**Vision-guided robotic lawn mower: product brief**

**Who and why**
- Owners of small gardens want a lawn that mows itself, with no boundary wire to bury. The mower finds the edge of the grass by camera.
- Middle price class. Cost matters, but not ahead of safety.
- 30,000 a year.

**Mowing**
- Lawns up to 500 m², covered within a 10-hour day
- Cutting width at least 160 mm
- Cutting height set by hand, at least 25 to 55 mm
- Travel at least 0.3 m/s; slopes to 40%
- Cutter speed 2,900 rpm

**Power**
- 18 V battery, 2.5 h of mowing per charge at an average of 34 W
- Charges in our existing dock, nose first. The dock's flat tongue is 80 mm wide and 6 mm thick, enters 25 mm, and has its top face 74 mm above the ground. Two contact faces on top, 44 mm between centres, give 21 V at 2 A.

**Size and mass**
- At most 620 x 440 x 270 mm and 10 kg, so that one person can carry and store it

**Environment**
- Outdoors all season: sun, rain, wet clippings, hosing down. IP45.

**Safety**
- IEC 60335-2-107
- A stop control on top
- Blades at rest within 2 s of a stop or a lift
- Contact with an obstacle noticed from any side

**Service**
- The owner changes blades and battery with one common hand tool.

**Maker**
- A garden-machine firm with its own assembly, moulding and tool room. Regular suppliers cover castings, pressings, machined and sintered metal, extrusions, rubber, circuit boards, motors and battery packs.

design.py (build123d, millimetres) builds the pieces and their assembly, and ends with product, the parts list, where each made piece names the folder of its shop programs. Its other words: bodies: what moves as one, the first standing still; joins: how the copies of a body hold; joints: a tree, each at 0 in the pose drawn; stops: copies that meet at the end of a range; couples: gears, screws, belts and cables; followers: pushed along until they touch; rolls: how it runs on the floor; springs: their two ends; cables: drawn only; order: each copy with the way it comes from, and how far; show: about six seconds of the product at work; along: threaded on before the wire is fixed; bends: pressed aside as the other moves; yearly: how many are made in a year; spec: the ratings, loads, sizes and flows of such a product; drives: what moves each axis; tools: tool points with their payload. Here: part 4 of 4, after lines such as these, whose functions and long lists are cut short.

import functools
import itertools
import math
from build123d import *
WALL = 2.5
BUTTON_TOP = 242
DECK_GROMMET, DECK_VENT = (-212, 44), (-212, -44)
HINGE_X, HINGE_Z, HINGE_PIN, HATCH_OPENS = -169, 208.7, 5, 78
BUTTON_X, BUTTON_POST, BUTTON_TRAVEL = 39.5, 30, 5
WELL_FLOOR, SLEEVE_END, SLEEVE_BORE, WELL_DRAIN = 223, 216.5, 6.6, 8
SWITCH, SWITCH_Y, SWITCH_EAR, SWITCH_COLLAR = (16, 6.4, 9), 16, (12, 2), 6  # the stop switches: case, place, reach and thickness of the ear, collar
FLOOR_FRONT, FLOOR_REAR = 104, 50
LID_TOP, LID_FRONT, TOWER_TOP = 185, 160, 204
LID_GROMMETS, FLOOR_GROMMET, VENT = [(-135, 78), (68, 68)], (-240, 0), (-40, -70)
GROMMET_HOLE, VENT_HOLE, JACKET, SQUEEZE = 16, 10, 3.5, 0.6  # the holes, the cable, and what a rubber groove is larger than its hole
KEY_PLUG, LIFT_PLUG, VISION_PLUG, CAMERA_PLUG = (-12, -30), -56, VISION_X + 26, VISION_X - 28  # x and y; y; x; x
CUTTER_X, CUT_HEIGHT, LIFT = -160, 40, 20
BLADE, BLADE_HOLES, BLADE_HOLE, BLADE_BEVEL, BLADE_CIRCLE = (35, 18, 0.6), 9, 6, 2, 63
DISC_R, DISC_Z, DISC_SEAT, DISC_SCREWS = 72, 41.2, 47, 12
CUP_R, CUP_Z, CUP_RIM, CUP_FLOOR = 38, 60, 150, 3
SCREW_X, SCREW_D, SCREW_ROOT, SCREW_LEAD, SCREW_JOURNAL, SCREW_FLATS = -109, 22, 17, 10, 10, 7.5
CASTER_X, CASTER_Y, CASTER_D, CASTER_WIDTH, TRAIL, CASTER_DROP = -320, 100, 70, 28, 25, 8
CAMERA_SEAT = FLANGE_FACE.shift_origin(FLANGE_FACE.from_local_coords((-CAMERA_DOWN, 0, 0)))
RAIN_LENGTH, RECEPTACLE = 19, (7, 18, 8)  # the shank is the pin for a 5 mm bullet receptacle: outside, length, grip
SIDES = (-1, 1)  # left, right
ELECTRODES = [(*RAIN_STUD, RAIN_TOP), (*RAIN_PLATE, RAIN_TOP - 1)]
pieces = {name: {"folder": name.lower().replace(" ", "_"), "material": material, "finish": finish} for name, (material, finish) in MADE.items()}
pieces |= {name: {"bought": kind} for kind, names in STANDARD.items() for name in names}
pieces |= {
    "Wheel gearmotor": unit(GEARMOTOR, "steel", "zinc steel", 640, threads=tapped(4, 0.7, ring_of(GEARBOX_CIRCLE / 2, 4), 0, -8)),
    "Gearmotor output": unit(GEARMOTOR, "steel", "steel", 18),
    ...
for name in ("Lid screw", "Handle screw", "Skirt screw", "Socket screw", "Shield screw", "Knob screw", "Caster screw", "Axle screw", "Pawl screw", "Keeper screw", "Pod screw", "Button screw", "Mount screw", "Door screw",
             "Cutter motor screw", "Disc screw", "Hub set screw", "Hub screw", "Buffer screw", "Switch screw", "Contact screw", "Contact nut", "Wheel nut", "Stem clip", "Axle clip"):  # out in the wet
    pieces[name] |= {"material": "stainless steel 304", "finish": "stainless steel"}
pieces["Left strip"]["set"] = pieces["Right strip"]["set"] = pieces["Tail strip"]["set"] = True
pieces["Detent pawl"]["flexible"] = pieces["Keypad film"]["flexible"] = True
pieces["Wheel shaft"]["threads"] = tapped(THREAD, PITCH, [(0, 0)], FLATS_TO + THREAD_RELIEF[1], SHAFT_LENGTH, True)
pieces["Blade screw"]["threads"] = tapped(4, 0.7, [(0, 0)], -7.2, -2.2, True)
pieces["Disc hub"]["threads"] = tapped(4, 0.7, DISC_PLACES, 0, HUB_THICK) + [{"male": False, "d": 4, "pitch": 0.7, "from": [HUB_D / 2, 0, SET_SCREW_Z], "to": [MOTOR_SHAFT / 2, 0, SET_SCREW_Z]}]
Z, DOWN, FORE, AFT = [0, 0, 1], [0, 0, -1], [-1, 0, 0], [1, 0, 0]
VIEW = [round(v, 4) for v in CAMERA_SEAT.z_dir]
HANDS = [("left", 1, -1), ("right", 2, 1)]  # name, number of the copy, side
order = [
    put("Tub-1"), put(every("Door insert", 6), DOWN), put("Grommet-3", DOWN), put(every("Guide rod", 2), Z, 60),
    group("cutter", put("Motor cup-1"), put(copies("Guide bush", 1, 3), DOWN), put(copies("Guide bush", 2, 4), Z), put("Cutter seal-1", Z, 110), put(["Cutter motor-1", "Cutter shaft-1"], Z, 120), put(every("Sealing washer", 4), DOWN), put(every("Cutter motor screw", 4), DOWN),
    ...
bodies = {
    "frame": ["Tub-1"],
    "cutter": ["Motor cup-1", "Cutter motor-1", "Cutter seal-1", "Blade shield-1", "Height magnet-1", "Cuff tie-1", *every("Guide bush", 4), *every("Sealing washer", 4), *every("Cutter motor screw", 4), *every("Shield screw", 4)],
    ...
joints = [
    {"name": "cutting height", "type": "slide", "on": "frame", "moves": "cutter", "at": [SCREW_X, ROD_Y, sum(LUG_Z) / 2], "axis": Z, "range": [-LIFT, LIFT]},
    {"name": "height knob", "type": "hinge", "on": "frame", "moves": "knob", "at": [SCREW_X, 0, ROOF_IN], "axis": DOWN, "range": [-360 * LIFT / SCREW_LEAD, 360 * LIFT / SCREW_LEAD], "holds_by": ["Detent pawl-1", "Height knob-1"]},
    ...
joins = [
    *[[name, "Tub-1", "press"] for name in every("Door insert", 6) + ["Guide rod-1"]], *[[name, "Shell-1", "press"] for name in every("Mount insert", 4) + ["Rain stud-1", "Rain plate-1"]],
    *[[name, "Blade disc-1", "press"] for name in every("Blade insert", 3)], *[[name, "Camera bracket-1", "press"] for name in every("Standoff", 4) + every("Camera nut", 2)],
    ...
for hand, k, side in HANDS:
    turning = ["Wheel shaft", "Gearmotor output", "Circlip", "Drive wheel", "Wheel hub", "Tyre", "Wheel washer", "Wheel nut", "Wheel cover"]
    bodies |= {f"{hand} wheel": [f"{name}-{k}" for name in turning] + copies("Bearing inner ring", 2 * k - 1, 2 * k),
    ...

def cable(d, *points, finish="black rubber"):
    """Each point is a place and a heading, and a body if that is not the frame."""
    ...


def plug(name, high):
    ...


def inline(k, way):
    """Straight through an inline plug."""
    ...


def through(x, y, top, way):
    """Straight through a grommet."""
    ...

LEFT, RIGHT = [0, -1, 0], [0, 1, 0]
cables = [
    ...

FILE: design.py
    cable(JACKET, (plug("vision", 7), Z), ((-10, 58, 159), [1, -0.15, 0]), ((6, 70, 162), RIGHT), ((-8, 83, 163), FORE), ((-119, 79, 163), FORE), *through(*LID_GROMMETS[0], LID_TOP, Z), ((-148, 84, 200), [-1, 0.4, 0]), *inline(0, FORE),
          ((-255, 90, 177), [-1, 0, -0.4]), ((-278, 68, 170), LEFT), ((-255, 46, 175), [1, 0, 0.35]), ((-226, 44, 186), [1, 0, 0.35]), ((*DECK_GROMMET, 201), Z),
          ((*DECK_GROMMET, 208), Z), ((-210, 30, 221), LEFT), ((-216, 8, 215), [-0.6, -0.75, -0.25]), ((VISION_PLUG + 4, 0, 212), FORE)),
    cable(0.3, *[(tuple(CAMERA_SEAT.from_local_coords((0, 0, -depth))), [-v for v in VIEW]) for depth in (0, 5)], ((CAMERA_PLUG - 4, 0, 214.4), AFT), finish="white plastic"),
    *[cable(1.4, ((x, y, z - RAIN_LENGTH + RECEPTACLE[2] - RECEPTACLE[1]), DOWN), ((x, y + 8, 205), RIGHT), ((end, 40, 210), RIGHT)) for (x, y, z), end in zip(ELECTRODES, (88, 89.4))],
    *[cable(1.8, ((BUTTON_X + SWITCH[0] / 2, side * SWITCH_Y, 214), AFT), ((74, side * SWITCH_Y, 214), AFT), ((x, side * SWITCH_Y + 11, 213), RIGHT), ((end, 40, 211.5), RIGHT)) for side, x, end in zip(SIDES, (83, 84), (88.8, 87))],
    cable(JACKET, ((88, 40, 211), RIGHT), ((68, 59, 211), FORE), ((-15, 57, 204), FORE), ((-28, 69, 197), [0, 1, -0.35]), *inline(1, AFT),
          ((56, 76, 200), [0.8, -0.55, 0]), *through(*LID_GROMMETS[1], LID_TOP, DOWN), ((74, 54, 165), LEFT), ((77, 0, 162), LEFT), ((65, -12, 162), FORE), ((52, 1, 162), [-0.2, 1, 0]), (plug("shell", 6), DOWN)),
]

product = {
    "name": "Vision-guided robotic lawn mower",
    "yearly": 30000,
    "pieces": pieces,
    "bodies": bodies,
    "joins": joins,
    "joints": joints,
    "stops": [{"joint": "cutting height", "at": -LIFT, "between": ["Guide bush-1", "Tub-1"]}, {"joint": "cutting height", "at": LIFT, "between": ["Guide bush-2", "Lid-1"]},
              {"joint": "hatch", "at": 0, "between": ["Hatch-1", "Shell-1"]}, {"joint": "hatch", "at": HATCH_OPENS, "between": ["Hatch-1", "Shell-1"]},
              {"joint": "stop button", "at": 0, "between": ["Button washer-1", "Shell-1"]}, {"joint": "stop button", "at": BUTTON_TRAVEL, "between": ["Stop button-1", "Shell-1"]}]
    + [{"joint": f"{hand} caster.slide", "at": drop, "between": [f"{name}-{k}", f"Caster bush-{n}"]} for hand, k, _ in HANDS for drop, name, n in ((0, "Caster stem", 2 * k - 1), (CASTER_DROP, "Stem clip", 2 * k))],
    "couples": [{"follows": "cutting height", "drive": "height knob", "ratio": SCREW_LEAD / 360, "between": ["Motor cup-1", "Height screw-1"]}],
    "followers": [{"joint": f"{hand} stop switch", "between": [f"Switch plunger-{k}", "Stop button-1"], "toward": -1} for hand, k, _ in HANDS],
    "bends": [["Detent pawl-1", "Height knob-1"]],
    "springs": [{"copy": f"Button spring-{k}", "from": ["frame", [BUTTON_X, side * BUTTON_POST, WELL_FLOOR]], "to": ["button", [BUTTON_X, side * BUTTON_POST, BUTTON_TOP - WALL]]} for _, k, side in HANDS]
    + [{"copy": "Bellows-1", "from": ["frame", [CUTTER_X, 0, FLOOR_FRONT]], "to": ["cutter", [CUTTER_X, 0, CUP_Z]]}],
    "drives": [{"joint": f"{hand} wheel", "by": [f"Wheel gearmotor-{k}", f"Gearmotor output-{k}"], "rated": 3.5, "peak": 6, "speed": 200, "brake": False} for hand, k, _ in HANDS]
    + [{"joint": "blade disc", "by": ["Cutter motor-1", "Cutter shaft-1"], "rated": 0.17, "peak": 0.35, "speed": 17400, "brake": False}],
    "tools": [{"on": "Blade disc-1", "at": [CUTTER_X + BLADE_CIRCLE, 0, DISC_Z], "payload_kg": 0}],
    "rolls": {"along": FORE, "wheels": [[f"{hand} {joint}", f"{tyre}-{k}"] for hand, k, _ in HANDS for joint, tyre in (("wheel", "Tyre"), ("caster wheel", "Caster wheel"))]},
    "cables": cables,
    "order": order,
    "show": [{"move": {"hatch": 75}, "seconds": 0.8}, {"move": {"height knob": -540}, "seconds": 1.2}, {"move": {"hatch": 0}, "seconds": 0.6},
             {"move": {"roll": 700, "blade disc": 2880}, "seconds": 2.2, "steady": True}, {"move": {"left caster.turn": 60, "right caster.turn": 60, "blade disc": 3600}, "seconds": 0.7},
             {"move": {"stop button": BUTTON_TRAVEL}, "seconds": 0.3}, {"move": {"stop button": 0}, "seconds": 0.3}],
    "spec": {"grams": 9000, "size": [561, 393, 244], "volts": 18, "watts": 34, "run_hours": 2.5, "ip": 45, "use": "outdoor", "rpm": 2900},
}
